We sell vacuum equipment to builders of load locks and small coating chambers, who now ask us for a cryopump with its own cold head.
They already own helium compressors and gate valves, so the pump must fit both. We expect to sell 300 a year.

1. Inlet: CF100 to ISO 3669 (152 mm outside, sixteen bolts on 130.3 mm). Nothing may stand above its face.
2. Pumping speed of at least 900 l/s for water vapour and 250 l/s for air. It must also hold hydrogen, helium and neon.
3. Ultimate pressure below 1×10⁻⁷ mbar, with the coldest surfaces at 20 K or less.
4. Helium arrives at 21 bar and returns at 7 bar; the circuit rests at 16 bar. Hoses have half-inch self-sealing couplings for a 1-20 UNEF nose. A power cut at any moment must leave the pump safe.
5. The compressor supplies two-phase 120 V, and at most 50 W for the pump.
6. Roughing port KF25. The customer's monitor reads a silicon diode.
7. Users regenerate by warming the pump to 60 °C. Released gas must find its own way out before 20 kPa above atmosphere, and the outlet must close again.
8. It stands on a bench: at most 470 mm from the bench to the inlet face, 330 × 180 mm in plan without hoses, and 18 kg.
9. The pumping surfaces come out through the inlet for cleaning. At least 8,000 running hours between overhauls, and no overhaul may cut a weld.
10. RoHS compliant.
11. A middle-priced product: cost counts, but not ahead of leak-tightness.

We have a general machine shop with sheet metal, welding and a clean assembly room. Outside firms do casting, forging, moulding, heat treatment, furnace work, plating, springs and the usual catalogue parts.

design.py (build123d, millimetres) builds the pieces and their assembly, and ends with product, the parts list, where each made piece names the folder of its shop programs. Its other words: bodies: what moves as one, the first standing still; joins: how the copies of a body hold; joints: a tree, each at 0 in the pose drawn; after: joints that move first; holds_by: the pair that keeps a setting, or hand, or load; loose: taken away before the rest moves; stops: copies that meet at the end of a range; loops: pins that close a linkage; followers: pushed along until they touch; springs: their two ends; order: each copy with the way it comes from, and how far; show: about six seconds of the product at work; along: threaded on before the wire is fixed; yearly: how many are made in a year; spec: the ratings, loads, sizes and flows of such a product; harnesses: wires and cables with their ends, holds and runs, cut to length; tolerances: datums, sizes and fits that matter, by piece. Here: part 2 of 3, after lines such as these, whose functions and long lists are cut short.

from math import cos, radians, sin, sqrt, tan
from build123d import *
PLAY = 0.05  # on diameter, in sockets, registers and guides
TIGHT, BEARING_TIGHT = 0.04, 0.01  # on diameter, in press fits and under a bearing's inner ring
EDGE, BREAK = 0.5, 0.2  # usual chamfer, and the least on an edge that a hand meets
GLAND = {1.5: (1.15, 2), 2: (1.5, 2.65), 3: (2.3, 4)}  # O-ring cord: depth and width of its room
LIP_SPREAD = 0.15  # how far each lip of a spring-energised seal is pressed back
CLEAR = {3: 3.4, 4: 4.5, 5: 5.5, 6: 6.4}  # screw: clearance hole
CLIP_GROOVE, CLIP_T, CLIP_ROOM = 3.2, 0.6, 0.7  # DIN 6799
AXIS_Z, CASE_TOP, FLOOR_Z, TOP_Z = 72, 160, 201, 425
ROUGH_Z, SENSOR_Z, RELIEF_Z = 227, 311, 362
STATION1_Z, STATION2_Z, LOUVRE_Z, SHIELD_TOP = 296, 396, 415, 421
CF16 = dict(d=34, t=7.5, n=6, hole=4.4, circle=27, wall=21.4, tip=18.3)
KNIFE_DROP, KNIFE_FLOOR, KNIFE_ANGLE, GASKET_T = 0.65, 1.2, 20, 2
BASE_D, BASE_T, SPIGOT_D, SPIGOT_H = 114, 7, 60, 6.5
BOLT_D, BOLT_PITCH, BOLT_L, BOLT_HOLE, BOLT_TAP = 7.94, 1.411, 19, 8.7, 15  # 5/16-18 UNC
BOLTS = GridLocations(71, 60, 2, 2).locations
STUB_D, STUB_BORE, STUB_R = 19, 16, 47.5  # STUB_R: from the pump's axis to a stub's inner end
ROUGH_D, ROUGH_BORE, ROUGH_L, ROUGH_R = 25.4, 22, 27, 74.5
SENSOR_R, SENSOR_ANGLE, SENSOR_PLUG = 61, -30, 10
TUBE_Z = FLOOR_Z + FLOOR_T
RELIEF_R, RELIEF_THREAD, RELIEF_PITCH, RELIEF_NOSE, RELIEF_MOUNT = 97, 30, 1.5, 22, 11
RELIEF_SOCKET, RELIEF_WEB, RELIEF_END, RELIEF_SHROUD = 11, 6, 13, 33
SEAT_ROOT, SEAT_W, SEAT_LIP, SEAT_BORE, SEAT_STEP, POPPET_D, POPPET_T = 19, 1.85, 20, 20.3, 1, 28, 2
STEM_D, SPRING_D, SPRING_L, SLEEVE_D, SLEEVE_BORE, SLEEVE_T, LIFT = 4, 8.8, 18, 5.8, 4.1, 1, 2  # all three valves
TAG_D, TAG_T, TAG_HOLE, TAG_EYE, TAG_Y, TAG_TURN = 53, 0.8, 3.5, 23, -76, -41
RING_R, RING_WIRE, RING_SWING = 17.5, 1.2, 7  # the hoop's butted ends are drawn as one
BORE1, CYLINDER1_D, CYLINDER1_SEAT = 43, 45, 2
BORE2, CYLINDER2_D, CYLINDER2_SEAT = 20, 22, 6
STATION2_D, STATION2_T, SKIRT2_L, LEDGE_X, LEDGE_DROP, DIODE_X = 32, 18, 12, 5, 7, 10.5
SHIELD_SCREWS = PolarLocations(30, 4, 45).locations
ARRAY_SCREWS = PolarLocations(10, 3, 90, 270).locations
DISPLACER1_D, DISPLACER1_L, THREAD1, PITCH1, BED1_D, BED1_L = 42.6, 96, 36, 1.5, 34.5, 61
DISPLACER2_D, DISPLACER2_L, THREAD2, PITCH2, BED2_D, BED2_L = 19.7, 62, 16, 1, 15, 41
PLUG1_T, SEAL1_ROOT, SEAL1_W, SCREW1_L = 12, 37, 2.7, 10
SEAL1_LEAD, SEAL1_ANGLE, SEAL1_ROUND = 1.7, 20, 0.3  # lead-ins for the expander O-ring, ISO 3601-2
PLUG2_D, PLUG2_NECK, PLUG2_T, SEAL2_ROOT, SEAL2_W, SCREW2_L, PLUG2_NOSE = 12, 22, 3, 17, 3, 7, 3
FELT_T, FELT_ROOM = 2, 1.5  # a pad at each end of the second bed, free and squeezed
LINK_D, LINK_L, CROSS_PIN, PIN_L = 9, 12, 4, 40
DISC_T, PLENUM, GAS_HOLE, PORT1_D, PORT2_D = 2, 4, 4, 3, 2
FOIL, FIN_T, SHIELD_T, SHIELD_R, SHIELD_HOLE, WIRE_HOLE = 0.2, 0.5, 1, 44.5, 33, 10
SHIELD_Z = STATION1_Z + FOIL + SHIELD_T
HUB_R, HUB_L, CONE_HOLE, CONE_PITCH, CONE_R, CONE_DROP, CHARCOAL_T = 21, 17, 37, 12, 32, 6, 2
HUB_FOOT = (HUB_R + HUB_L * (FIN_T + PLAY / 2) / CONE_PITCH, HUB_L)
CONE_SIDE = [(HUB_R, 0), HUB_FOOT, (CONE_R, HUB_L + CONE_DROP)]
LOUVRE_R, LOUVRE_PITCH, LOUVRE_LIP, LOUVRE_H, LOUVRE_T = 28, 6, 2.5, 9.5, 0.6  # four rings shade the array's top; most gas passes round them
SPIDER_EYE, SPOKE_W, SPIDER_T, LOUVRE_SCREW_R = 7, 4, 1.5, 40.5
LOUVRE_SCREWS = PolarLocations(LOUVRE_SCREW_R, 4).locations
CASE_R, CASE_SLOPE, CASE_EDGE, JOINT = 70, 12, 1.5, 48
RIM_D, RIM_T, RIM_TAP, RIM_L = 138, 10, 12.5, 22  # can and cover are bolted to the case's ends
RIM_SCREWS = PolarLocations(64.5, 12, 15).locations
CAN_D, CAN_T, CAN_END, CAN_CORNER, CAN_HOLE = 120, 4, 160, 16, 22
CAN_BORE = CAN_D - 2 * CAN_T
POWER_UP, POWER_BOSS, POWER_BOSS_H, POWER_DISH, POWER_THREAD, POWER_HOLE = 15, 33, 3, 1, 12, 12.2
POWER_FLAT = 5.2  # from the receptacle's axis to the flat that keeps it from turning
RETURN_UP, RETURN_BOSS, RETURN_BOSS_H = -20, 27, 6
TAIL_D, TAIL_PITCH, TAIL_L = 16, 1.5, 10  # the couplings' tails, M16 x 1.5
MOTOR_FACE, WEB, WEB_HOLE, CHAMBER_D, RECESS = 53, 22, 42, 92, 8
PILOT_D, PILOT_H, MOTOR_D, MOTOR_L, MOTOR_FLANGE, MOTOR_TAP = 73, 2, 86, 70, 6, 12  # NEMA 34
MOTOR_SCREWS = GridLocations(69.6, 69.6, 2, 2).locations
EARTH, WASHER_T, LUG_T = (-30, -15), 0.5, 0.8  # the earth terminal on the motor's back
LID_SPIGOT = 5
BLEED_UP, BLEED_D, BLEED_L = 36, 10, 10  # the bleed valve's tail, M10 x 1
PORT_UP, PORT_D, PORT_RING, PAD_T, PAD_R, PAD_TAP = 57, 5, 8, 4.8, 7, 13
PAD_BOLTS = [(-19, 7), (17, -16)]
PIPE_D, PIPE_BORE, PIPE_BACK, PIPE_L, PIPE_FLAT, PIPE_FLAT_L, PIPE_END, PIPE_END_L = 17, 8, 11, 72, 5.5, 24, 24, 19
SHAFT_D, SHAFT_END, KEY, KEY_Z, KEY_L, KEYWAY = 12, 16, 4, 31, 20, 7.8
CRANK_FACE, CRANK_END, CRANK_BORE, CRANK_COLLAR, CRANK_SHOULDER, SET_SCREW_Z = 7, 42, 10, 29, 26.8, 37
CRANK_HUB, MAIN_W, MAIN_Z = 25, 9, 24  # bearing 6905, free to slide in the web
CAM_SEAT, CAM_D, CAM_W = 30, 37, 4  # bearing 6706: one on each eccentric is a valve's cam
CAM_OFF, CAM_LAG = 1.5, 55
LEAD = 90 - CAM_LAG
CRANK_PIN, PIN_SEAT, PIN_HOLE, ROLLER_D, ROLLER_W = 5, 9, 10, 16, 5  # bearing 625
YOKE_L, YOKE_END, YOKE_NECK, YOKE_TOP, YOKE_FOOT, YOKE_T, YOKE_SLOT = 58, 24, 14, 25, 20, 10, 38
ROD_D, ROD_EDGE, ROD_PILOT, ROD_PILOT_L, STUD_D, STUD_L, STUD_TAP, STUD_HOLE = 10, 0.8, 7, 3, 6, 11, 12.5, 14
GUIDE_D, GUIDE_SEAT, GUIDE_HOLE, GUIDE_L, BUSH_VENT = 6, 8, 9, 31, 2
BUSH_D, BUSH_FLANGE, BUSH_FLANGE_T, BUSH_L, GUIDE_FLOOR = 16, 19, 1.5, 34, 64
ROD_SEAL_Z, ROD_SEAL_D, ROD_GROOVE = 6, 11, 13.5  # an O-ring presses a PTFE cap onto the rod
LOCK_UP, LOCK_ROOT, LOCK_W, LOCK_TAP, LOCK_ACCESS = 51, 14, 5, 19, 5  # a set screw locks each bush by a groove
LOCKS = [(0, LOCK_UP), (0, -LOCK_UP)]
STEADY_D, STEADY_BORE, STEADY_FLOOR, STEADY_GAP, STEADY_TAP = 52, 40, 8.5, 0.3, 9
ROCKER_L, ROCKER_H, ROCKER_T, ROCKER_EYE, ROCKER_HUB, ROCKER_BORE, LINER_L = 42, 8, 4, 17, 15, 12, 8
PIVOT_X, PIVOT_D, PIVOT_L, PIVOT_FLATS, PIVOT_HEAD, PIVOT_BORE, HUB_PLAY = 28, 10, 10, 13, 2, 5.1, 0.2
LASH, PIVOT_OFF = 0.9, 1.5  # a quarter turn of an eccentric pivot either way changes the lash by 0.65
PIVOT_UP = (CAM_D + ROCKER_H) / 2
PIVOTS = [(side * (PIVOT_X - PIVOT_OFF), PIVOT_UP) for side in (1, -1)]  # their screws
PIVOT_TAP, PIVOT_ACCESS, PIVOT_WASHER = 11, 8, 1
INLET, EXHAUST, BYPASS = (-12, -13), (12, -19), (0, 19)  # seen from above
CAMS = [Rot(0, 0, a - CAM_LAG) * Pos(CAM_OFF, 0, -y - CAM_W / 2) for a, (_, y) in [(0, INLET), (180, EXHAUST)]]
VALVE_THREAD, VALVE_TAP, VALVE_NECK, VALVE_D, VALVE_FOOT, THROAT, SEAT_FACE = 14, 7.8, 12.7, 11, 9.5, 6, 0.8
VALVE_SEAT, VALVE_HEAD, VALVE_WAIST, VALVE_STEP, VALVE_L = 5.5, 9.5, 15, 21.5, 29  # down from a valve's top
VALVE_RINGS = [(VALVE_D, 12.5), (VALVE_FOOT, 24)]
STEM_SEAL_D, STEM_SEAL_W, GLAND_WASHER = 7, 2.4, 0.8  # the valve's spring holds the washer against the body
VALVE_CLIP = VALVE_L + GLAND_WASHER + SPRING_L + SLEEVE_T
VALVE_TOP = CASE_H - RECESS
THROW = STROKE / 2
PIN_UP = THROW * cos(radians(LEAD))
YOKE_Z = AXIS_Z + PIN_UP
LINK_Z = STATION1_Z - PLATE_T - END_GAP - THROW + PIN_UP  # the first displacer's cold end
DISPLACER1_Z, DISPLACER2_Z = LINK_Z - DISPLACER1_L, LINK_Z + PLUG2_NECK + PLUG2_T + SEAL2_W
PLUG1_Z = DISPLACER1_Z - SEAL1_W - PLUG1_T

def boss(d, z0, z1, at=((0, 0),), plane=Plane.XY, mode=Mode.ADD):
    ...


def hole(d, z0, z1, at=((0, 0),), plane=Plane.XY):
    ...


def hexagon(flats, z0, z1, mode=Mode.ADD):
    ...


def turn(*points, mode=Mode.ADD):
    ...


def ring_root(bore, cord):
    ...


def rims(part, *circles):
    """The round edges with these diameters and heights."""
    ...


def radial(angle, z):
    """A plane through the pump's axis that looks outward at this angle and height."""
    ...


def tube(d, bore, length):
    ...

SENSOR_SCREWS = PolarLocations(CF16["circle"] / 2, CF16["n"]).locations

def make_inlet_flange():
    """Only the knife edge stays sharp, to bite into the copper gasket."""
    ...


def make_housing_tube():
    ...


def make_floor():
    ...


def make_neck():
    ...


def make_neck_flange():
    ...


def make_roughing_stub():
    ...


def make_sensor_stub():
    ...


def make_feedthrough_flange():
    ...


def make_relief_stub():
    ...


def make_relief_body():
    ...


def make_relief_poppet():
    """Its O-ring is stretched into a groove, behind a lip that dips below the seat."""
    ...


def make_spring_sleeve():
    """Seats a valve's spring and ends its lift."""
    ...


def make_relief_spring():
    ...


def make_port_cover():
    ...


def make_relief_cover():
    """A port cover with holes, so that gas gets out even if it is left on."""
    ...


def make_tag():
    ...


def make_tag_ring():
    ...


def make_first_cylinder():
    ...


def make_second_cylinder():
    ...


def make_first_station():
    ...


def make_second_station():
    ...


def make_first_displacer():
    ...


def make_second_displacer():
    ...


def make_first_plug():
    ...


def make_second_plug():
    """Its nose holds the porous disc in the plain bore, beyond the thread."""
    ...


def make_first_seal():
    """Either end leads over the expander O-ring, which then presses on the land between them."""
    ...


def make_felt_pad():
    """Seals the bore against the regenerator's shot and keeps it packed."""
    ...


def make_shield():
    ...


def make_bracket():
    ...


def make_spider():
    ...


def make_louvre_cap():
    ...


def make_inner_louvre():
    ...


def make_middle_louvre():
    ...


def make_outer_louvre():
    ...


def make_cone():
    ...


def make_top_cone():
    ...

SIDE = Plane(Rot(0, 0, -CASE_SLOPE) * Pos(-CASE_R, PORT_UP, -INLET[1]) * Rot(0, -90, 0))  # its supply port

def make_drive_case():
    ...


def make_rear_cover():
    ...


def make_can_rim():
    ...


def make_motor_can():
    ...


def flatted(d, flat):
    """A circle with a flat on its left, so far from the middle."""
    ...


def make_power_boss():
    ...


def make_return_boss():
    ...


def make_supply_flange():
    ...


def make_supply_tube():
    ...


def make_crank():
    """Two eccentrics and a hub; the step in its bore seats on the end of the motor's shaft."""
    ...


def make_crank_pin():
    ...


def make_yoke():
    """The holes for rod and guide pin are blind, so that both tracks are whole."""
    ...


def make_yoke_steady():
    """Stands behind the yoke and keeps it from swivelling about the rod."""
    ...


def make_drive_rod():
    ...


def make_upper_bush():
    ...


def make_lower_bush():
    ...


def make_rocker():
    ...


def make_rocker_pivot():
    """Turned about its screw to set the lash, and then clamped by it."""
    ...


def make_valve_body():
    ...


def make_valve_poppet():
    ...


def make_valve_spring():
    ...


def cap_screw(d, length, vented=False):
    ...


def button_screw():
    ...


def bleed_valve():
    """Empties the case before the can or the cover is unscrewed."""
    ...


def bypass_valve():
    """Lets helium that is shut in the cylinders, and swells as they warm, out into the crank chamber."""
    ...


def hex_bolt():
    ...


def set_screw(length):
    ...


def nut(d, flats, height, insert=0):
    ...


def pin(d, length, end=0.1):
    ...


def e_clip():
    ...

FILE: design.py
O_RINGS = {"Can O-ring": (CAN_BORE, 3), "Cover O-ring": (CHAMBER_D, 3), "Spigot O-ring": (ring_root(SPIGOT_D, 2), 2),
           "Port O-ring": (PORT_RING + 1, 2), "Coupling O-ring": (TAIL_D, 1.5), "Receptacle O-ring": (POWER_THREAD, 2),
           "Rod O-ring": (ROD_SEAL_D, 1.5), "Upper valve O-ring": (8.5, 1.5), "Lower valve O-ring": (7, 1.5),
           "Expander O-ring": (SEAL1_ROOT, 2), "Mount O-ring": (RELIEF_NOSE, 2), "Seat O-ring": (SEAT_ROOT - 1, 2),
           "Bleed O-ring": (BLEED_D, 1.5)}


def o_ring(name):
    bore, cord = O_RINGS[name + " O-ring"]
    return Torus((bore + cord) / 2, cord / 2)


def lip_seal(d, bore, width):
    """A PTFE cup that opens toward +z."""
    middle, half = (d + bore) / 4, (d - bore) / 4
    side = [(half - PLAY, 0), (half - PLAY, width / 3), (half + LIP_SPREAD, width - EDGE), (half - PLAY, width), (half / 2, width), (half / 2, width / 3)]
    with BuildPart() as part:
        turn(*[(middle + r, z) for r, z in side], *[(middle - r, z) for r, z in reversed(side)])  # its spring is left undrawn
    return part.part


def motor():
    with BuildPart() as part:
        with BuildSketch():
            RectangleRounded(MOTOR_D, MOTOR_D, 15)
        extrude(amount=MOTOR_FLANGE)
        boss(MOTOR_D, 0, MOTOR_L)
        boss(PILOT_D, -PILOT_H, 0)
        hole(CLEAR[5], 0, MOTOR_FLANGE, MOTOR_SCREWS)
        hole(SHAFT_D + PLAY, -PILOT_H, MOTOR_L / 2)
        hole(4, MOTOR_L - MOTOR_TAP, MOTOR_L, [EARTH])
    return part.part


def key():
    with BuildPart() as part:
        with BuildSketch(radial(180, KEY_Z).offset(KEYWAY - 0.3 - KEY)):
            SlotOverall(KEY_L, KEY, rotation=90)
        extrude(amount=KEY)
    return part.part


def motor_shaft():
    with BuildPart() as part:
        boss(SHAFT_D - 0.02, SHAFT_END, MOTOR_FACE + MOTOR_L / 2)
        add(key(), mode=Mode.SUBTRACT)
    return part.part


CONTACTS = PolarLocations(2.5, 4, 45).locations
POWER_L, POWER_TAIL, SENSOR_TAIL = 20, 7, 12  # from a receptacle's shoulder to its mouth, and to its solder cups


def power_receptacle():
    with BuildPart() as part:
        boss(20, -3, 0)
        boss(POWER_THREAD, 0, GLAND[2][0] - 0.2)
        extrude(flatted(POWER_THREAD, POWER_FLAT), POWER_L)
        hole(9, 10, POWER_L)
        boss(1.5, -POWER_TAIL, 17, CONTACTS)
    return part.part


def sensor_receptacle():
    with BuildPart() as part:
        boss(SENSOR_PLUG - PLAY, KNIFE_FLOOR - CF16["t"], 0)
        boss(12, 0, 11)
        for angle in 90, 210, 330:  # bayonet pins
            boss(2, 0, 7, plane=radial(angle, 8))
        hole(9, 3, 11)
        boss(1, -SENSOR_TAIL, 9, CONTACTS)
    return part.part


NOSE_D, NOSE_Z, NOSE_END = 25.4, 20, 36  # the couplings' 1-20 UNEF nose


def coupling():
    with BuildPart() as part:
        hexagon(25.4, 0, 9)
        hexagon(27, 12, NOSE_Z)
        boss(23, 0, NOSE_Z)
        boss(TAIL_D, -TAIL_L, 0)
        boss(NOSE_D, NOSE_Z, NOSE_END)
        hole(PIPE_BORE, -TAIL_L, NOSE_END)
    return part.part


def knurl(d, z0, z1):
    with BuildSketch(Plane.XY.offset(z0)) as sketch:
        with PolarLocations(d / 2, 48):
            RegularPolygon(0.4, 4)
    extrude(sketch.sketch, z1 - z0, mode=Mode.SUBTRACT)


def supply_cap():
    with BuildPart() as part:
        boss(28.5, -6, 8)
        boss(27.5, -12, 0)
        hole(NOSE_D, -12, 0)
        chamfer(rims(part, (28.5, 8)), 1)
        knurl(28.5, -6, 8)
    return part.part


def return_cap():
    with BuildPart() as part:
        hexagon(28.6, -14, 2)
        boss(26, 2, 13)
        hole(NOSE_D, -14, 0)
        chamfer(rims(part, (26, 13)), EDGE)
        knurl(26, 4, 13)
    return part.part


def foil(piece):
    """Indium cut to the face of a piece at z = 0."""
    face = piece.faces().filter_by(Plane.XY).filter_by_position(Axis.Z, -0.01, 0.01)[0]
    return extrude(face, FOIL, (0, 0, 1))


def charcoal():
    a, b = Vector(HUB_FOOT), Vector(CONE_SIDE[-1])
    start, end, layer = a + (b - a) * 0.2, a + (b - a) * 0.95, Vector(0, CHARCOAL_T)
    with BuildPart() as part:
        turn(start, end, end + layer, start + layer)
    return part.part


# ---------------------------------------------------------------- places
def up(z):
    return Pos(0, 0, z)


FLIP, ACROSS = Rot(0, 180, 0), Rot(0, 90, 0)
DRIVE = up(AXIS_Z) * Rot(90, 0, 0)
CRANK = DRIVE * Rot(0, 0, 90 - LEAD)
ROLLER = CRANK * Pos(THROW, 0, 0)
MOTOR_BACK = DRIVE * up(MOTOR_FACE + MOTOR_L)
VALVES = [Pos(*xy, AXIS_Z + VALVE_TOP) for xy in (INLET, EXHAUST)]
PIVOT_Z = WEB - PIVOT_WASHER - PIVOT_L
ROCKERS = [DRIVE * up(PIVOT_Z + PIVOT_L / 2) * side * Pos(PIVOT_X, PIVOT_UP) for side in (Rot(), FLIP)]
BYPASS_TOP = Pos(*BYPASS, AXIS_Z + VALVE_TOP)
COVER = DRIVE * up(-JOINT) * FLIP
BLEED = COVER * Pos(0, BLEED_UP, RIM_T)
FLANGE_SCREWS = [end * up(RIM_T) * p for end in (DRIVE * up(JOINT), COVER) for p in RIM_SCREWS]
PAD = DRIVE * SIDE.location
PIPE = PAD * up(PAD_T + PIPE_FLAT) * ACROSS
POWER, RETURN = (DRIVE * Pos(0, y, CAN_END) for y in (POWER_UP, RETURN_UP))
COUPLINGS = [PIPE * up(PIPE_L) * Rot(0, 0, 10), RETURN * up(RETURN_BOSS_H) * Rot(0, 0, 30)]
ROUGH = radial(-90, ROUGH_Z).location * up(ROUGH_R)
RELIEF = radial(-90, RELIEF_Z).location * up(RELIEF_R)
SENSOR = radial(SENSOR_ANGLE, SENSOR_Z).location * up(SENSOR_R)
FEEDTHROUGH = SENSOR * up(GASKET_T - 2 * KNIFE_DROP + CF16["t"])
SPRINGS = [*[v * up(SLEEVE_T - VALVE_CLIP) for v in VALVES], RELIEF * up(-SPRING_L)]
RING = Pos(0, TAG_Y, RELIEF_Z) * Rot(90, 0, RING_SWING) * Pos(0, (STUB_D + RING_WIRE) / 2 - RING_R, 0)
TAG = Pos((RING * Pos(0, -RING_R - 0.8, 0)).position) * Rot(0, 0, TAG_TURN) * Rot(90, 0, 0) * up(-TAG_T / 2)
CONES = [up(STATION2_Z + FOIL - i * CONE_PITCH) * Rot(180, 0, 0) for i in range(5)]
PANEL_SCREWS = [up(SHIELD_Z) * p for p in SHIELD_SCREWS] + [up(STATION2_Z + FOIL + FIN_T) * p for p in ARRAY_SCREWS]
DIODE = Pos(DIODE_X, 0, STATION2_Z - LEDGE_DROP + FOIL)
SMALL_SCREWS = [up(LOUVRE_Z + SPIDER_T) * p for p in LOUVRE_SCREWS] + [DIODE * up(3)]
BED1, BED2 = up(DISPLACER1_Z + SCREW1_L + DISC_T), up(DISPLACER2_Z + SCREW2_L + PLUG2_NOSE + DISC_T)

if __name__ == "__main__":
    assembly = Compound(children=[
        DRIVE * make_drive_case(),  # Drive case-1
        COVER * make_rear_cover(),  # Rear cover-1
        DRIVE * up(GLAND[3][0] / 2 - JOINT) * o_ring("Cover"),  # Cover O-ring-1
        DRIVE * up(JOINT) * make_can_rim(),  # Can rim-1
        DRIVE * up(JOINT + GLAND[3][0] / 2) * o_ring("Can"),  # Can O-ring-1
        DRIVE * up(CAN_END - CAN_T) * FLIP * make_motor_can(),  # Motor can-1
        POWER * make_power_boss(),  # Power boss-1
        POWER * up(-CAN_T) * power_receptacle(),  # Power receptacle-1
        POWER * up(GLAND[2][0] / 2 - CAN_T) * o_ring("Receptacle"),  # Receptacle O-ring-1
        POWER * up(POWER_BOSS_H - POWER_DISH) * Rot(0, 0, -8) * nut(POWER_THREAD, 18, 6),  # Jam nut-1
        RETURN * make_return_boss(),  # Return boss-1
        PAD * make_supply_flange(),  # Supply flange-1
        PAD * up(-GLAND[2][0] / 2) * o_ring("Port"),  # Port O-ring-1
        *[PAD * Pos(*xy, PAD_T) for xy in PAD_BOLTS] * hex_bolt(),  # Supply bolt
        PIPE * make_supply_tube(),  # Supply tube-1
        *COUPLINGS * coupling(),  # Helium coupling
        *[c * up(-GLAND[1.5][0] / 2) for c in COUPLINGS] * o_ring("Coupling"),  # Coupling O-ring
        COUPLINGS[0] * up(NOSE_END) * supply_cap(),  # Supply cap-1
        COUPLINGS[1] * up(NOSE_END) * Rot(0, 0, 18) * return_cap(),  # Return cap-1
        *FLANGE_SCREWS * cap_screw(4, 20),  # Flange screw
        BLEED * bleed_valve(),  # Bleed valve-1
        BLEED * up(-GLAND[1.5][0] / 2) * o_ring("Bleed"),  # Bleed O-ring-1

        DRIVE * up(MOTOR_FACE) * motor(),  # Motor-1
        *[DRIVE * up(MOTOR_FACE + MOTOR_FLANGE) * p for p in MOTOR_SCREWS] * cap_screw(5, 16),  # Motor screw
        MOTOR_BACK * Pos(*EARTH) * tube(8, 4.3, WASHER_T),  # Earth lock washer-1
        MOTOR_BACK * Pos(*EARTH, WASHER_T + LUG_T) * cap_screw(4, 10),  # Earth screw-1
        CRANK * motor_shaft(),  # Motor shaft-1
        CRANK * key(),  # Shaft key-1
        CRANK * make_crank(),  # Crank-1
        CRANK * radial(180, SET_SCREW_Z).location * up(KEYWAY - 0.3 + 5) * set_screw(5),  # Set screw-1
        CRANK * up(MAIN_Z) * tube(30.2, CRANK_HUB, MAIN_W),  # Main bearing inner ring-1
        DRIVE * up(MAIN_Z) * tube(WEB_HOLE, 30.26, MAIN_W),  # Main bearing outer ring-1
        *[CRANK * c for c in CAMS] * tube(32.4, CAM_SEAT, CAM_W),  # Cam bearing inner ring
        *[CRANK * c for c in CAMS] * tube(CAM_D, 32.46, CAM_W),  # Cam bearing outer ring
        ROLLER * make_crank_pin(),  # Crank pin-1
        ROLLER * up(-ROLLER_W / 2) * tube(8.5, CRANK_PIN, ROLLER_W),  # Bearing inner ring-1
        ROLLER * up(-ROLLER_W / 2) * tube(ROLLER_D, 8.56, ROLLER_W),  # Bearing outer ring-1
        *[*[s * up(-SLEEVE_T - CLIP_T) for s in SPRINGS], ROLLER * up(-ROLLER_W / 2 - CLIP_T)] * e_clip(),  # Clip
        DRIVE * Pos(0, PIN_UP, 0) * make_yoke(),  # Yoke-1
        up(YOKE_Z - YOKE_FOOT + GUIDE_SEAT - PIN_L) * pin(GUIDE_D, PIN_L),  # Guide pin-1
        up(YOKE_Z + YOKE_TOP) * make_drive_rod(),  # Drive rod-1
        up(CASE_TOP - RECESS) * make_upper_bush(),  # Upper bush-1
        up(CASE_TOP - RECESS - ROD_SEAL_Z) * o_ring("Rod"),  # Rod O-ring-1
        up(CASE_TOP - RECESS - ROD_SEAL_Z - GLAND[1.5][1] / 2) * tube(ROD_SEAL_D, ROD_D - PLAY, GLAND[1.5][1] - 0.1),  # Rod seal-1
        up(AXIS_Z - GUIDE_FLOOR) * Rot(0, 0, 90) * make_lower_bush(),  # Lower bush-1
        *[DRIVE * Pos(*xy, LOCK_ROOT / 2 + 10) for xy in LOCKS] * set_screw(10),  # Bush screw
        DRIVE * up(LID_SPIGOT - JOINT) * make_yoke_steady(),  # Yoke steady-1
        DRIVE * up(LID_SPIGOT - JOINT + STEADY_FLOOR) * cap_screw(5, 16),  # Steady screw-1
        *[r * up((HUB_PLAY - PIVOT_L) / 2) for r in ROCKERS] * make_rocker(),  # Rocker
        *[r * up(-LINER_L / 2) for r in ROCKERS] * tube(ROCKER_BORE + TIGHT, PIVOT_D, LINER_L),  # Rocker bush
        *[DRIVE * Pos(*xy, PIVOT_Z) * Rot(0, 0, a) * Pos(PIVOT_OFF, 0) for xy, a in zip(PIVOTS, (0, 180))] * make_rocker_pivot(),  # Rocker pivot
        *[DRIVE * Pos(*xy, WEB - PIVOT_WASHER) for xy in PIVOTS] * tube(15, 5.3, PIVOT_WASHER),  # Pivot washer
        *[DRIVE * Pos(*xy, PIVOT_Z - PIVOT_HEAD) * FLIP for xy in PIVOTS] * button_screw(),  # Rocker screw
        BYPASS_TOP * bypass_valve(),  # Bypass valve-1
        *VALVES * make_valve_body(),  # Valve body
        *VALVES * make_valve_poppet(),  # Valve poppet
        *[v * up(-VALVE_RINGS[0][1]) for v in (*VALVES, BYPASS_TOP)] * o_ring("Upper valve"),  # Upper valve O-ring
        VALVES[0] * up(-VALVE_RINGS[1][1]) * o_ring("Lower valve"),  # Lower valve O-ring-1
        VALVES[0] * up(-VALVE_L) * lip_seal(STEM_SEAL_D, STEM_D - PLAY, STEM_SEAL_W - 0.2),  # Stem seal-1
        *[v * up(-VALVE_L - GLAND_WASHER) for v in VALVES] * tube(9, 4.3, GLAND_WASHER),  # Gland washer
        *SPRINGS[:2] * make_valve_spring(),  # Valve spring
        *SPRINGS * make_spring_sleeve(),  # Spring sleeve

        up(PLUG1_Z) * make_first_plug(),  # First plug-1
        up(PLUG1_Z + PLUG1_T / 2) * ACROSS * up(-PIN_L / 2) * pin(CROSS_PIN, PIN_L),  # Cross pin-1
        up(DISPLACER1_Z - SEAL1_W - SEAL1_LEAD) * make_first_seal(),  # First seal-1
        up(DISPLACER1_Z - SEAL1_W / 2) * o_ring("Expander"),  # Expander O-ring-1
        up(DISPLACER1_Z) * make_first_displacer(),  # First displacer-1
        BED1 * pin(BED1_D - PLAY, BED1_L, 0),  # First regenerator-1
        *[BED1 * up(z) for z in (-DISC_T, BED1_L)] * pin(BED1_D - PLAY, DISC_T, 0),  # First retainer
        up(LINK_Z) * make_second_plug(),  # Second plug-1
        up(LINK_Z - LINK_L / 2) * ACROSS * up(-PIN_L / 2) * pin(CROSS_PIN, PIN_L),  # Cross pin-2
        up(DISPLACER2_Z) * FLIP * lip_seal(BORE2, SEAL2_ROOT, SEAL2_W - 0.1),  # Second seal-1
        up(DISPLACER2_Z) * make_second_displacer(),  # Second displacer-1
        BED2 * up(FELT_ROOM) * pin(BED2_D - PLAY, BED2_L - 2 * FELT_ROOM, 0),  # Second regenerator-1
        *[BED2 * up(z) for z in (0, BED2_L - FELT_T)] * make_felt_pad(),  # Felt pad
        *[BED2 * up(z) for z in (-DISC_T, BED2_L)] * pin(BED2_D - PLAY, DISC_T, 0),  # Second retainer

        up(CASE_TOP) * make_neck_flange(),  # Neck flange-1
        up(CASE_TOP - SPIGOT_H / 2) * o_ring("Spigot"),  # Spigot O-ring-1
        *[up(CASE_TOP + BASE_T) * p for p in BOLTS] * cap_screw(BOLT_D, BOLT_L),  # Neck screw
        up(CASE_TOP - CYLINDER1_SEAT) * make_first_cylinder(),  # First cylinder-1
        up(STATION1_Z) * make_first_station(),  # First station-1
        up(STATION1_Z - CYLINDER2_SEAT) * make_second_cylinder(),  # Second cylinder-1
        up(STATION2_Z) * make_second_station(),  # Second station-1
        up(CASE_TOP + BASE_T) * make_neck(),  # Neck-1
        up(FLOOR_Z) * make_floor(),  # Floor-1
        up(TUBE_Z) * make_housing_tube(),  # Housing tube-1
        up(TOP_Z) * make_inlet_flange(),  # Inlet flange-1
        ROUGH * make_roughing_stub(),  # Roughing stub-1
        SENSOR * make_sensor_stub(),  # Sensor stub-1
        SENSOR * up(-KNIFE_DROP) * tube(CF16["wall"] - 0.15, STUB_BORE, GASKET_T),  # Copper gasket-1
        FEEDTHROUGH * up(-CF16["t"]) * FLIP * make_feedthrough_flange(),  # Feedthrough flange-1
        FEEDTHROUGH * sensor_receptacle(),  # Sensor receptacle-1
        *[FEEDTHROUGH * p for p in SENSOR_SCREWS] * cap_screw(4, 16),  # Feedthrough screw
        RELIEF * make_relief_stub(),  # Relief stub-1
        RELIEF * up(-GLAND[2][0] / 2) * o_ring("Mount"),  # Mount O-ring-1
        RELIEF * make_relief_body(),  # Relief body-1
        RELIEF * up(RELIEF_WEB) * make_relief_poppet(),  # Relief poppet-1
        RELIEF * up(RELIEF_WEB + SEAT_STEP + GLAND[2][0] / 2) * o_ring("Seat"),  # Seat O-ring-1
        SPRINGS[2] * make_relief_spring(),  # Relief spring-1
        RELIEF * up(RELIEF_END) * make_relief_cover(),  # Relief cover-1
        ROUGH * make_port_cover(),  # Port cover-1
        RING * make_tag_ring(),  # Tag ring-1
        TAG * make_tag(),  # Tag-1

        up(STATION1_Z) * foil(make_first_station()),  # Shield foil-1
        up(SHIELD_Z) * make_shield(),  # Shield-1
        *[up(LOUVRE_Z - FOIL) * p for p in LOUVRE_SCREWS] * make_bracket(),  # Bracket
        *[up(LOUVRE_Z - FOIL) * p for p in LOUVRE_SCREWS] * foil(make_bracket()),  # Louvre foil
        up(LOUVRE_Z) * make_spider(),  # Spider-1
        up(LOUVRE_Z - LOUVRE_T) * FLIP * make_louvre_cap(),  # Louvre cap-1
        up(LOUVRE_Z - LOUVRE_T) * FLIP * make_inner_louvre(),  # Inner louvre-1
        up(LOUVRE_Z - LOUVRE_T) * FLIP * make_middle_louvre(),  # Middle louvre-1
        up(LOUVRE_Z - LOUVRE_T) * FLIP * make_outer_louvre(),  # Outer louvre-1
        *SMALL_SCREWS * tube(7, 3.2, WASHER_T),  # Small spring washer
        *[p * up(WASHER_T) for p in SMALL_SCREWS] * cap_screw(3, 10, True),  # Small vented screw
        up(STATION2_Z) * foil(make_second_station()),  # Array foil-1
        CONES[0] * make_top_cone(),  # Top cone-1
        *CONES[1:] * make_cone(),  # Cone
        *CONES * charcoal(),  # Charcoal
        *PANEL_SCREWS * tube(9, 4.3, WASHER_T),  # Spring washer
        *[p * up(WASHER_T) for p in PANEL_SCREWS] * cap_screw(4, 10, True),  # Vented screw
        DIODE * up(-FOIL) * tube(8, 3.1, FOIL),  # Diode foil-1
        DIODE * tube(8, 3.1, 3),  # Diode-1
    ])


# ---------------------------------------------------------------- product
def at(place, x=0, y=0, z=0):
    return [round(v, 3) for v in (place * Pos(x, y, z)).position]


def way(place, x=0, y=0, z=1):
    return at(Rot(*place.orientation), x, y, z)


def copies(name, last, first=1):
    return [f"{name}-{i}" for i in range(first, last + 1)]


def thread(male, d, pitch, start, end, axis=(0, 0, 1)):
    return {"male": male, "d": d, "pitch": pitch, "from": [start * a for a in axis], "to": [end * a for a in axis]}


def made(material, finish, *names, **more):
    return {n: {"folder": n.lower().replace(" ", "_"), "material": material, "finish": finish, **more} for n in names}


def unit(name, material, finish, **more):
    return {"bought": name, "material": material, "finish": finish, **more}


def fit(size, *point, **more):
    return {"at": list(point), "size": size, **more}


def put(names, side=None, travel=0, **more):
    step = {"put": [names] if isinstance(names, str) else names, **more}
    return {**step, "from": side, "travel": travel} if side else step


def group(name, first, *steps):
    return {"group": name, "steps": [put(first), *steps]}


def chain(kind, *names):
    return [[a, b, kind] for a, b in zip(names, names[1:])]


def valve_steps(i, seals):
    return [group(f"valve {i}", f"Valve body-{i}", put(f"Valve poppet-{i}", ABOVE, 60), put(seals, BELOW, 45),
                  *[put(f"{n}-{i}", BELOW, 30) for n in ("Gland washer", "Valve spring", "Spring sleeve")], put(f"Clip-{i}", LEFT, 10)),
            put(f"@valve {i}", ABOVE, 70)]


def rocker_steps(i):
    return [group(f"rocker {i}", f"Rocker-{i}", put(f"Rocker bush-{i}", REAR, 15), put(f"Rocker pivot-{i}", REAR, 15)),
            put(f"Pivot washer-{i}", REAR, 75), put(f"@rocker {i}", REAR, 75), put(f"Rocker screw-{i}", REAR, 85)]


ABOVE, BELOW, FRONT, REAR, LEFT, RIGHT = [0, 0, 1], [0, 0, -1], [0, -1, 0], [0, 1, 0], [-1, 0, 0], [1, 0, 0]
STAINLESS, BRIGHT, COPPER, GREY, PLATED = "stainless steel 304L", "stainless steel", "copper OFHC", "#8b8b85 paint", "zinc steel"
MOTOR = "synchronous motor NEMA 34, 120 V 40 W, 72 rpm, 1.8 Nm, keyed shaft"
RINGS = ["Louvre cap", "Inner louvre", "Middle louvre", "Outer louvre"]
ARRAY = ["Top cone-1", *copies("Cone", 4)]
CRANK_RINGS = ["Main bearing inner ring-1", *copies("Cam bearing inner ring", 2)]
POWER_CUPS, SENSOR_CUPS = POWER * up(-CAN_T - POWER_TAIL), FEEDTHROUGH * up(-SENSOR_TAIL)

INLET_OPEN = LEAD + CAM_LAG
WARM_SPACE = [0, 15, CASE_TOP - RECESS + 1]

product = {
    "name": "Two-stage cryopump DN100 with cold head",
    "yearly": 300,
    "pieces": {
        **made(STAINLESS, BRIGHT, "Inlet flange", "Housing tube", "Neck", "Neck flange", "Roughing stub", "Sensor stub", "Feedthrough flange",
               "Spring sleeve", "First cylinder", "Second cylinder", "Tag ring", "Power boss", "Return boss",
               "Supply flange", "Supply tube"),
        **made(STAINLESS, "#686b66 paint", "Floor", inside=BRIGHT),
        **made(STAINLESS, BRIGHT, "Relief stub", threads=[thread(True, RELIEF_THREAD, RELIEF_PITCH, -GLAND[2][0], -RELIEF_MOUNT)]),
        **made(STAINLESS, BRIGHT, "Relief body", threads=[thread(False, RELIEF_THREAD, RELIEF_PITCH, -RELIEF_SOCKET, -2 * RELIEF_PITCH)]),
        **made("phosphor bronze", "bronze", "Relief poppet"),
        **made("felt", "white felt", "Felt pad"),
        **made("stainless steel 304", BRIGHT, "Relief spring"),
        **made("spring steel", "steel", "Valve spring"),
        **made("TPE", "#e8b818 plastic", "Port cover", "Relief cover"),
        **made("aluminium 5052-H32", "#b4c0ae paint", "Tag"),
        **made(COPPER, "copper", "First station", "Second station"),
        **made(COPPER, "nickel", "Bracket", "Spider", *RINGS, "Top cone", "Cone"),
        **made(COPPER, "nickel", "Shield", inside="blackened steel"),
        **made("aluminium 6061-T6", GREY, "Drive case"),  # wrought, so that helium finds no pores
        **made("acetal (POM)", "white plastic", "Yoke steady"),
        **made("structural steel S355", GREY, "Motor can", "Can rim", "Rear cover"),
        **made("alloy steel 42CrMo4", "steel", "Crank", "Crank pin", "Rocker pivot"),
        **made("nitriding steel 31CrMoV9", "steel", "Rocker", "Valve poppet"),
        **made("nitriding steel 31CrMoV9", "steel", "Drive rod", threads=[thread(True, STUD_D, 1, -STUD_L, -ROD_PILOT_L - 2)]),
        **made("nitriding steel 31CrMoV9", "steel", "Yoke", threads=[thread(False, STUD_D, 1, YOKE_TOP - ROD_PILOT_L - 1, YOKE_TOP - STUD_TAP, REAR)]),
        **made("bronze CuSn12", "bronze", "Valve body", threads=[thread(True, VALVE_THREAD, 1, -6, 0)]),
        **made("PEEK", "#b8a88a plastic", "Upper bush", "Lower bush"),
        **made("PTFE", "#8a4a3a plastic", "First seal"),
        **made("phenolic laminate", "#7a4a22 plastic", "First displacer", threads=[thread(False, THREAD1, PITCH1, 0, SCREW1_L)]),
        **made("phenolic laminate", "#7a4a22 plastic", "Second displacer", threads=[thread(False, THREAD2, PITCH2, 0, SCREW2_L)]),
        **made("aluminium 6061-T6", "aluminium", "First plug",
               threads=[thread(True, THREAD1, PITCH1, DISPLACER1_Z - PLUG1_Z + SCREW1_L, DISPLACER1_Z - PLUG1_Z)]),
        **made("aluminium 6061-T6", "aluminium", "Second plug",
               threads=[thread(True, THREAD2, PITCH2, DISPLACER2_Z - LINK_Z + SCREW2_L, DISPLACER2_Z - LINK_Z)]),
        "Motor": unit(MOTOR, "steel", "black paint", grams=1900,
                      threads=[{"male": False, "d": 4, "pitch": 0.7, "from": [*EARTH, MOTOR_L], "to": [*EARTH, MOTOR_L - MOTOR_TAP]}]),
        "Motor shaft": unit(MOTOR, "steel", "steel", grams=60),
        "Bearing inner ring": {"bought": "BEARING 625"}, "Bearing outer ring": {"bought": "BEARING 625"},
        **{f"{n} bearing {ring} ring": unit(f"ball bearing {size}, shielded, PFPE grease", "bearing steel 100Cr6", "steel")
           for n, size in [("Main", "6905 25 x 42 x 9"), ("Cam", "6706 30 x 37 x 4, C3 clearance")] for ring in ("inner", "outer")},
        "Rocker bush": unit("wrapped PTFE-lined dry bush ISO 3547 10 x 12 x 8", "bronze", "bronze"),
        "Bypass valve": unit("relief valve cartridge M14 x 1, soft seat, opens at 20 bar difference", "stainless steel 303", BRIGHT,
                             threads=[thread(True, VALVE_THREAD, 1, -6, 0)]),  # its poppet and spring are left undrawn
        "Bleed valve": unit("bleed valve M10 x 1, soft seat, captive stem", "stainless steel 303", BRIGHT,
                            threads=[thread(True, BLEED_D, 1, 0, -BLEED_L)]),  # its needle is left undrawn
        "Helium coupling": unit("self-sealing helium coupling, size 8 male half", "steel", PLATED,
                                threads=[thread(True, TAIL_D, TAIL_PITCH, 0, -TAIL_L), thread(True, NOSE_D, 1.27, NOSE_Z, NOSE_END)]),
        "Supply cap": unit("round dust cap for size 8 coupling", "steel", PLATED, threads=[thread(False, NOSE_D, 1.27, -12, 0)]),
        "Return cap": unit("hexagon dust cap for size 8 coupling", "steel", PLATED, threads=[thread(False, NOSE_D, 1.27, -14, 0)]),
        "Power receptacle": unit("hermetic jam-nut receptacle, 4 glass-sealed pins, 250 V 5 A", STAINLESS, BRIGHT,
                                 threads=[thread(True, POWER_THREAD, 1, 0, POWER_L)]),
        "Sensor receptacle": unit("hermetic weld-in bayonet receptacle, 4 glass-sealed pins", STAINLESS, BRIGHT),
        "Diode": unit("silicon diode temperature sensor, copper bobbin 8 x 3 with leads", "copper", "gold"),
        "Second seal": unit("spring-energised PTFE piston seal 17 x 20 x 2.9", "PTFE", "#8a4a3a plastic", flexible=True),
        "Stem seal": unit("spring-energised PTFE rod seal 4 x 7 x 2.2", "PTFE", "#8a4a3a plastic", flexible=True),
        "Rod seal": unit("filled PTFE cap seal 10 x 11 x 1.9", "PTFE", "#8a4a3a plastic", flexible=True),
        "First regenerator": unit("stainless wire mesh discs, 200 mesh, stacked", STAINLESS, BRIGHT, grams=150),  # porous, drawn solid
        "Second regenerator": unit("erbium-nickel regenerator shot 0.25, packed", "erbium-nickel Er3Ni", "steel",
                                   grams=38),  # poured in loose, drawn as one slug
        "First retainer": unit("porous bronze filter disc 34.5 x 2", "sintered bronze", "bronze"),
        "Second retainer": unit("porous bronze filter disc 15 x 2", "sintered bronze", "bronze"),
        "Charcoal": unit("activated charcoal granules, poured onto low-outgassing epoxy resin", "activated charcoal on epoxy resin", "#181818 plastic",
                         grams=2),  # granules and resin are one layer
        **{n: unit(f"indium foil gasket 0.2, {n.lower()}", "indium", "aluminium") for n in ("Shield foil", "Array foil", "Louvre foil", "Diode foil")},
        "Copper gasket": unit("CF16 gasket", COPPER, "copper"),  # drawn before the knives bite
        **{n: {"bought": f"ORING {bore:g}x{cord:g}", "material": "rubber FKM"} for n, (bore, cord) in O_RINGS.items()},
        "Neck screw": unit("socket head cap screw 5/16-18 UNC x 3/4", STAINLESS, BRIGHT, threads=[thread(True, BOLT_D, BOLT_PITCH, 0, -BOLT_L)]),
        "Pivot washer": unit("large washer ISO 7093 5.3 x 15 x 1", "steel", PLATED),
        "Earth lock washer": unit("serrated lock washer DIN 6798 A 4.3", "spring steel", PLATED),
        "Cross pin": unit("grooved pin ISO 8741 4 x 40", "stainless steel 303", BRIGHT),  # grooves left plain
        "Shaft key": unit("parallel key DIN 6885 A 4 x 4 x 20", "steel C45", "steel"),
        **{n: unit(size, "stainless steel 304", BRIGHT) for n, size in [
            ("Feedthrough screw", "ISO4762 M4x16"), ("Vented screw", "ISO4762 M4x10 vented"), ("Small vented screw", "ISO4762 M3x10 vented"),
            ("Spring washer", "DIN137 M4"), ("Small spring washer", "DIN137 M3"), ("Clip", "DIN6799 3.2"), ("Gland washer", "ISO7089 M4")]},
        **{n: {"bought": size + " thread lock"} for n, size in [
            ("Motor screw", "ISO4762 M5x16"), ("Steady screw", "ISO4762 M5x16"), ("Supply bolt", "ISO4017 M5x16"),
            ("Set screw", "ISO4026 M4x5"), ("Bush screw", "ISO4026 M4x10"), ("Rocker screw", "ISO7380 M5x25")]},
        **{n: {"bought": size} for n, size in [
            ("Flange screw", "ISO4762 M4x20"), ("Earth screw", "ISO4762 M4x10"), ("Jam nut", "ISO4035 M12x1"), ("Guide pin", "ISO2338 6x40")]},
    },
    "bodies": {
        "frame": ["Drive case-1"],
        "crank": ["Crank-1", "Motor shaft-1", "Shaft key-1", "Set screw-1", "Crank pin-1", "Bearing inner ring-1", "Clip-4", *CRANK_RINGS],
        "inlet cam": ["Cam bearing outer ring-1"], "exhaust cam": ["Cam bearing outer ring-2"],
        "roller": ["Bearing outer ring-1"],
        "displacers": ["Yoke-1", "Guide pin-1", "Drive rod-1", "Cross pin-1", "Cross pin-2", "Expander O-ring-1", *copies("Felt pad", 2),
                       *[f"{s} {n}" for s in ("First", "Second") for n in ("plug-1", "seal-1", "displacer-1", "regenerator-1", "retainer-1", "retainer-2")]],
        "inlet rocker": ["Rocker-1", "Rocker bush-1"], "exhaust rocker": ["Rocker-2", "Rocker bush-2"],
        **{f"{v} valve": [f"{n}-{i}" for n in ("Valve poppet", "Spring sleeve", "Clip")] for i, v in [(1, "inlet"), (2, "exhaust")]},
        "relief valve": ["Relief poppet-1", "Seat O-ring-1", "Spring sleeve-3", "Clip-3"],
        "relief cover": ["Relief cover-1"], "roughing cover": ["Port cover-1"],
    },
    "joins": [
        *chain("braze", "Neck flange-1", "First cylinder-1", "First station-1", "Second cylinder-1", "Second station-1"),
        *chain("weld", "Neck flange-1", "Neck-1", "Floor-1", "Housing tube-1", "Inlet flange-1"),  # TIG
        *[[f"{n} stub-1", "Housing tube-1", "weld"] for n in ("Roughing", "Relief", "Sensor")],
        ["Sensor receptacle-1", "Feedthrough flange-1", "weld"],
        *[[n, "Motor can-1", "weld"] for n in ("Can rim-1", "Power boss-1", "Return boss-1")],
        ["Supply tube-1", "Supply flange-1", "braze"],
        *[[n, "Shield-1", "solder"] for n in copies("Bracket", 4)],  # cadmium-free silver solder
        *[[f"{n}-1", "Spider-1", "solder"] for n in RINGS],
        *chain("solder", *ARRAY),
        *[[f"Charcoal-{i + 1}", n, "glue"] for i, n in enumerate(ARRAY)],
        ["Upper bush-1", "Drive case-1", "press"], ["Lower bush-1", "Drive case-1", "press"],
        *[[f"Rocker bush-{i}", f"Rocker-{i}", "press"] for i in (1, 2)],
        *[[n, "Crank-1", "press"] for n in ("Crank pin-1", *CRANK_RINGS)], ["Guide pin-1", "Yoke-1", "press"],
        ["Cross pin-1", "First plug-1", "press"], ["Cross pin-2", "First displacer-1", "press"],
        ["Tag ring-1", "Relief stub-1", "linked"], ["Tag ring-1", "Tag-1", "linked"],
    ],
    "joints": [
        {"name": "crank", "type": "hinge", "on": "frame", "moves": "crank", "at": at(DRIVE, z=MOTOR_FACE), "axis": FRONT},
        {"name": "roller", "type": "hinge", "on": "crank", "moves": "roller", "at": at(ROLLER), "axis": FRONT},
        {"name": "stroke", "type": "slide", "on": "frame", "moves": "displacers", "at": [0, 0, CASE_TOP - RECESS], "axis": ABOVE,
         "range": [-THROW - PIN_UP, THROW - PIN_UP]},
        *[{"name": f"{v} rocker", "type": "hinge", "on": "frame", "moves": f"{v} rocker", "at": at(r), "axis": way(r, z=-1), "range": [-4, 4]}
          for v, r in zip(("inlet", "exhaust"), ROCKERS)],
        *[{"name": f"{v} cam", "type": "hinge", "on": "crank", "moves": f"{v} cam", "at": at(CRANK * c, z=CAM_W / 2), "axis": FRONT}
          for v, c in zip(("inlet", "exhaust"), CAMS)],
        *[{"name": v, "type": "slide", "on": "frame", "moves": f"{v} valve", "at": at(p), "axis": ABOVE, "range": [0, LIFT]}
          for v, p in zip(("inlet", "exhaust"), VALVES)],
        {"name": "relief", "type": "slide", "on": "frame", "moves": "relief valve", "at": at(RELIEF), "axis": FRONT, "range": [0, LIFT], "holds_by": "load"},
        *[{"name": n, "type": "slide", "on": "frame", "moves": n, "at": at(p), "axis": FRONT, "range": [0, 40], "loose": True}
          for n, p in [("relief cover", RELIEF), ("roughing cover", ROUGH)]],
    ],
    "loops": [{"between": ["displacers", "roller"], "type": "slot", "at": at(ROLLER), "axis": FRONT, "along": RIGHT}],
    "followers": [f for i, v in [(1, "inlet"), (2, "exhaust")] for f in (
        {"joint": f"{v} rocker", "between": [f"Rocker-{i}", f"Cam bearing outer ring-{i}"], "toward": -1},
        {"joint": v, "between": [f"Valve poppet-{i}", f"Rocker-{i}"], "toward": -1})],
    "stops": [s for i, v, seat, stop in [(1, "inlet", ["Valve poppet-1", "Valve body-1"], "Gland washer-1"),
                                         (2, "exhaust", ["Valve poppet-2", "Valve body-2"], "Gland washer-2"),
                                         (3, "relief", ["Relief poppet-1", "Relief body-1"], "Relief body-1")]
              for s in ({"joint": v, "at": 0, "between": seat}, {"joint": v, "at": LIFT, "between": [f"Spring sleeve-{i}", stop]})],
    "springs": [{"copy": n, "from": ["frame", at(p, z=SPRING_L)], "to": [f"{v} valve", at(p)]}
                for n, v, p in zip(("Valve spring-1", "Valve spring-2", "Relief spring-1"), ("inlet", "exhaust", "relief"), SPRINGS)],
    "harnesses": [
        {"name": "Motor leads", "after": "@motor",  # long enough to solder with the can off; the compressor holds switch, fuses and phase shifter
         "ends": {"motor": {"on": "Motor-1", "by": "lead", "at": at(MOTOR_BACK, 30, -15), "out": FRONT, "row": RIGHT},
                  "earth": {"on": "Earth screw-1", "by": "ring M4", "at": at(MOTOR_BACK, *EARTH, WASHER_T), "out": ABOVE, "row": FRONT},
                  "power": {"on": "Power receptacle-1", "by": "solder", "at": at(POWER_CUPS), "out": REAR,
                            "pins": {str(i + 1): at(POWER_CUPS * p) for i, p in enumerate(CONTACTS)}}},
         "holds": {"anchor": {"by": "glue", "on": "Motor can-1", "at": at(POWER, -28, 0, -CAN_T - 1.7), "along": ABOVE}},
         "runs": [["motor", 150, *[at(MOTOR_BACK, *p) for p in [(20, 12, 12), (42, 0, 16), (22, -38, 18), (-20, -34, 26)]], "anchor",
                   62, at(POWER, -20, 16, -16), at(POWER, -6, 8, -26), "power"],
                  ["earth", 150, *[at(MOTOR_BACK, *p) for p in [(-20, 14, 3), (8, -2, 4), (4, -36, 10), (-30, -30, 22)]], "anchor"]],
         "wires": [["A", "motor.1", "power.1", "AWG22 red PTFE", 0.3], ["B", "motor.2", "power.2", "AWG22 black PTFE", 0.3],
                   ["COM", "motor.3", "power.3", "AWG22 white PTFE", 0.4], ["PE", "earth.1", "power.4", "AWG20 green-yellow PTFE"]]},
        {"name": "Diode leads", "after": "Diode-1",  # phosphor bronze leaks little heat; the slack past the anchor lets the flange come off
         "ends": {"diode": {"on": "Diode-1", "by": "lead", "at": at(DIODE, 0, -4, 1.5), "out": FRONT, "row": RIGHT},
                  "sensor": {"on": "Sensor receptacle-1", "by": "solder", "at": at(SENSOR_CUPS), "out": way(SENSOR, z=-1),
                             "pins": {str(i + 1): at(SENSOR_CUPS * p) for i, p in enumerate(CONTACTS[:2])}}},
         "holds": {"heat anchor": {"by": "glue", "on": "Shield-1", "at": at(radial(SENSOR_ANGLE, SHIELD_Z + 0.7).location, z=21), "along": way(SENSOR, -1, 0, 0)}},
         "runs": [["diode", 142, *[at(radial(SENSOR_ANGLE, STATION2_Z - z).location, z=17.2) for z in (11, 29)],  # wound round the second cylinder
                   *[at(radial(SENSOR_ANGLE - a, STATION2_Z - 33 - a / 8).location, z=13) for a in range(60, 360, 60)],
                   at(radial(SENSOR_ANGLE + 30, SHIELD_Z + 6).location, z=20), "heat anchor",
                   100, *[at(radial(SENSOR_ANGLE - a, SENSOR_Z - z).location, z=r) for a, z, r in [(50, 8, 24), (60, 3, 34), (45, -2, 34), (20, -1, 22)]],
                   at(SENSOR, z=-30), "sensor"]],
         "wires": [["D+", "diode.1", "sensor.1", "AWG32 red PTFE phosphor bronze", 1e-5],
                   ["D-", "diode.2", "sensor.2", "AWG32 black PTFE phosphor bronze", 1e-5]]},
    ],
    # The threads of rod, valve bodies and plugs get thread lock, which is not listed
    "order": [
        group("cold finger", "Neck flange-1", *[put(f"{n}-1", ABOVE, 30) for n in ("First cylinder", "First station", "Second cylinder", "Second station")]),
        group("housing", "Housing tube-1", put(["Roughing stub-1", "Relief stub-1"], FRONT, 20), put("Sensor stub-1", way(SENSOR), 20),
              put("Inlet flange-1", ABOVE, 20), put("Floor-1", BELOW, 20), put("Neck-1", BELOW, 20), put("@cold finger", BELOW, 240),
              put("Spigot O-ring-1", BELOW, 15)),
        group("can", "Motor can-1", put("Can rim-1", REAR, 20), put(["Power boss-1", "Return boss-1"], FRONT, 20),
              put("Receptacle O-ring-1", REAR, 120), put("Power receptacle-1", REAR, 140), put("Jam nut-1", FRONT, 20)),
        group("supply line", "Supply flange-1", put("Supply tube-1", way(PAD), 20)),
        group("cover", "Rear cover-1", put("Yoke steady-1", FRONT, 10), put("Steady screw-1", FRONT, 50),
              put("Bleed O-ring-1", REAR, 10), put("Bleed valve-1", REAR, 20)),
        group("bush", "Upper bush-1", put("Rod O-ring-1", ABOVE, 15), put("Rod seal-1", in_place="opened")),  # the thin cap is folded in, then sized on a mandrel
        group("yoke", "Yoke-1", put("Guide pin-1", BELOW, 15)),
        group("crank", "Crank-1", put("Crank pin-1", REAR, 15),
              *[put([f"{n} bearing inner ring-{i}", f"{n} bearing outer ring-{i}"], side, 30) for n, i, side in [("Cam", 1, REAR), ("Cam", 2, FRONT), ("Main", 1, FRONT)]]),
        group("bypass", "Bypass valve-1", put("Upper valve O-ring-3", BELOW, 25)),
        group("motor", ["Motor-1", "Motor shaft-1"], put("Shaft key-1", way(CRANK, -1, 0, 0), 10), put("@crank", REAR, 35),
              put("Set screw-1", way(CRANK, -1, 0, 0), 10), put("Earth lock washer-1", FRONT, 10), put("Earth screw-1", FRONT, 15)),
        group("second plug", "Second plug-1", put("Second seal-1", ABOVE, 15)),
        group("second displacer", "Second displacer-1",
              *[put(n, BELOW, 60) for n in ("Second retainer-2", "Felt pad-2", "Second regenerator-1", "Felt pad-1", "Second retainer-1", "@second plug")]),
        group("first plug", "First plug-1", put("Expander O-ring-1", ABOVE, 20), put("First seal-1", ABOVE, 20)),
        group("displacers", "First displacer-1", *[put(n, BELOW, 80) for n in ("First retainer-2", "First regenerator-1", "First retainer-1", "@first plug")],
              put("@second displacer", ABOVE, 15), put("Cross pin-2", RIGHT, 45)),
        put("Drive case-1"), put("Lower bush-1", path=[[0, 0, 20], [0, 70, 0]]), put("@bush", ABOVE, 45), put(copies("Bush screw", 2), FRONT, 50),
        *rocker_steps(2), *rocker_steps(1), put("@yoke", path=[[0, 0, 11.5], [0, 70, 0]]),
        put("@motor", FRONT, 65), put(copies("Motor screw", 4), FRONT, 85),
        put(["Bearing inner ring-1", "Bearing outer ring-1"], REAR, 60), put("Clip-4", path=[way(CRANK, -4, 0, 0), [0, 60, 0]]),
        *valve_steps(1, ["Upper valve O-ring-1", "Lower valve O-ring-1", "Stem seal-1"]),
        *valve_steps(2, ["Upper valve O-ring-2"]),  # return pressure lies on both sides of its stem; the lash is set now, from the rear
        put("@bypass", ABOVE, 40),
        put("Drive rod-1", ABOVE, 80), put("@displacers", ABOVE, 20), put("Cross pin-1", RIGHT, 45),
        put("@housing", ABOVE, 230),
        *[put(f"Neck screw-{i + 1}", path=[[0, 0, BOLT_L + 1], at(p)]) for i, p in enumerate(BOLTS)],  # turned with a ball-end key
        put("Can O-ring-1", FRONT, 80), put("@can", FRONT, 85), put(copies("Flange screw", 12), FRONT, 25),
        put("Cover O-ring-1", REAR, 10), put("@cover", REAR, 50), put(copies("Flange screw", 24, 13), REAR, 25),
        put("Port O-ring-1", way(PAD), 10), put("@supply line", way(PAD), 20), put(copies("Supply bolt", 2), way(PAD), 30),
        put(copies("Coupling O-ring", 2), FRONT, 10), put(copies("Helium coupling", 2), FRONT, 20), put(["Supply cap-1", "Return cap-1"], FRONT, 20),
        group("shield", "Shield-1", put(copies("Bracket", 4), ABOVE, 30)),
        put("Shield foil-1", ABOVE, 135), put("@shield", ABOVE, 135), put(copies("Spring washer", 4), ABOVE, 135), put(copies("Vented screw", 4), ABOVE, 145),
        put("Diode foil-1", ABOVE, 45), put("Diode-1", ABOVE, 45), put("Small spring washer-5", ABOVE, 45), put("Small vented screw-5", ABOVE, 45),
        group("feedthrough", "Feedthrough flange-1", put("Sensor receptacle-1", way(SENSOR), 20)),
        put("Copper gasket-1", way(SENSOR), 10), put("@feedthrough", way(SENSOR), 20), put(copies("Feedthrough screw", 6), way(SENSOR), 25),
        group("array", ARRAY[0], *[put(n, BELOW, 20) for n in ARRAY[1:]], put(copies("Charcoal", 5), in_place="poured")),
        put("Array foil-1", ABOVE, 40), put("@array", ABOVE, 110), put(copies("Spring washer", 7, 5), ABOVE, 40), put(copies("Vented screw", 7, 5), ABOVE, 45),
        group("louvre", "Spider-1", *[put(f"{n}-1", BELOW, 15) for n in reversed(RINGS)]),
        put(copies("Louvre foil", 4), ABOVE, 15), put("@louvre", ABOVE, 25), put(copies("Small spring washer", 4), ABOVE, 15),
        put(copies("Small vented screw", 4), ABOVE, 20),
        group("relief poppet", "Relief poppet-1", put("Seat O-ring-1", REAR, 35)),
        group("relief valve", "Relief body-1", put("@relief poppet", FRONT, 40), put("Relief spring-1", REAR, 30), put("Spring sleeve-3", REAR, 30),
              put("Clip-3", LEFT, 10)),
        put("Mount O-ring-1", FRONT, 10), put("@relief valve", FRONT, 30),
        put("Tag ring-1", in_place="opened"), put("Tag-1", in_place="threaded"), put(["Relief cover-1", "Port cover-1"], FRONT, 15),
    ],
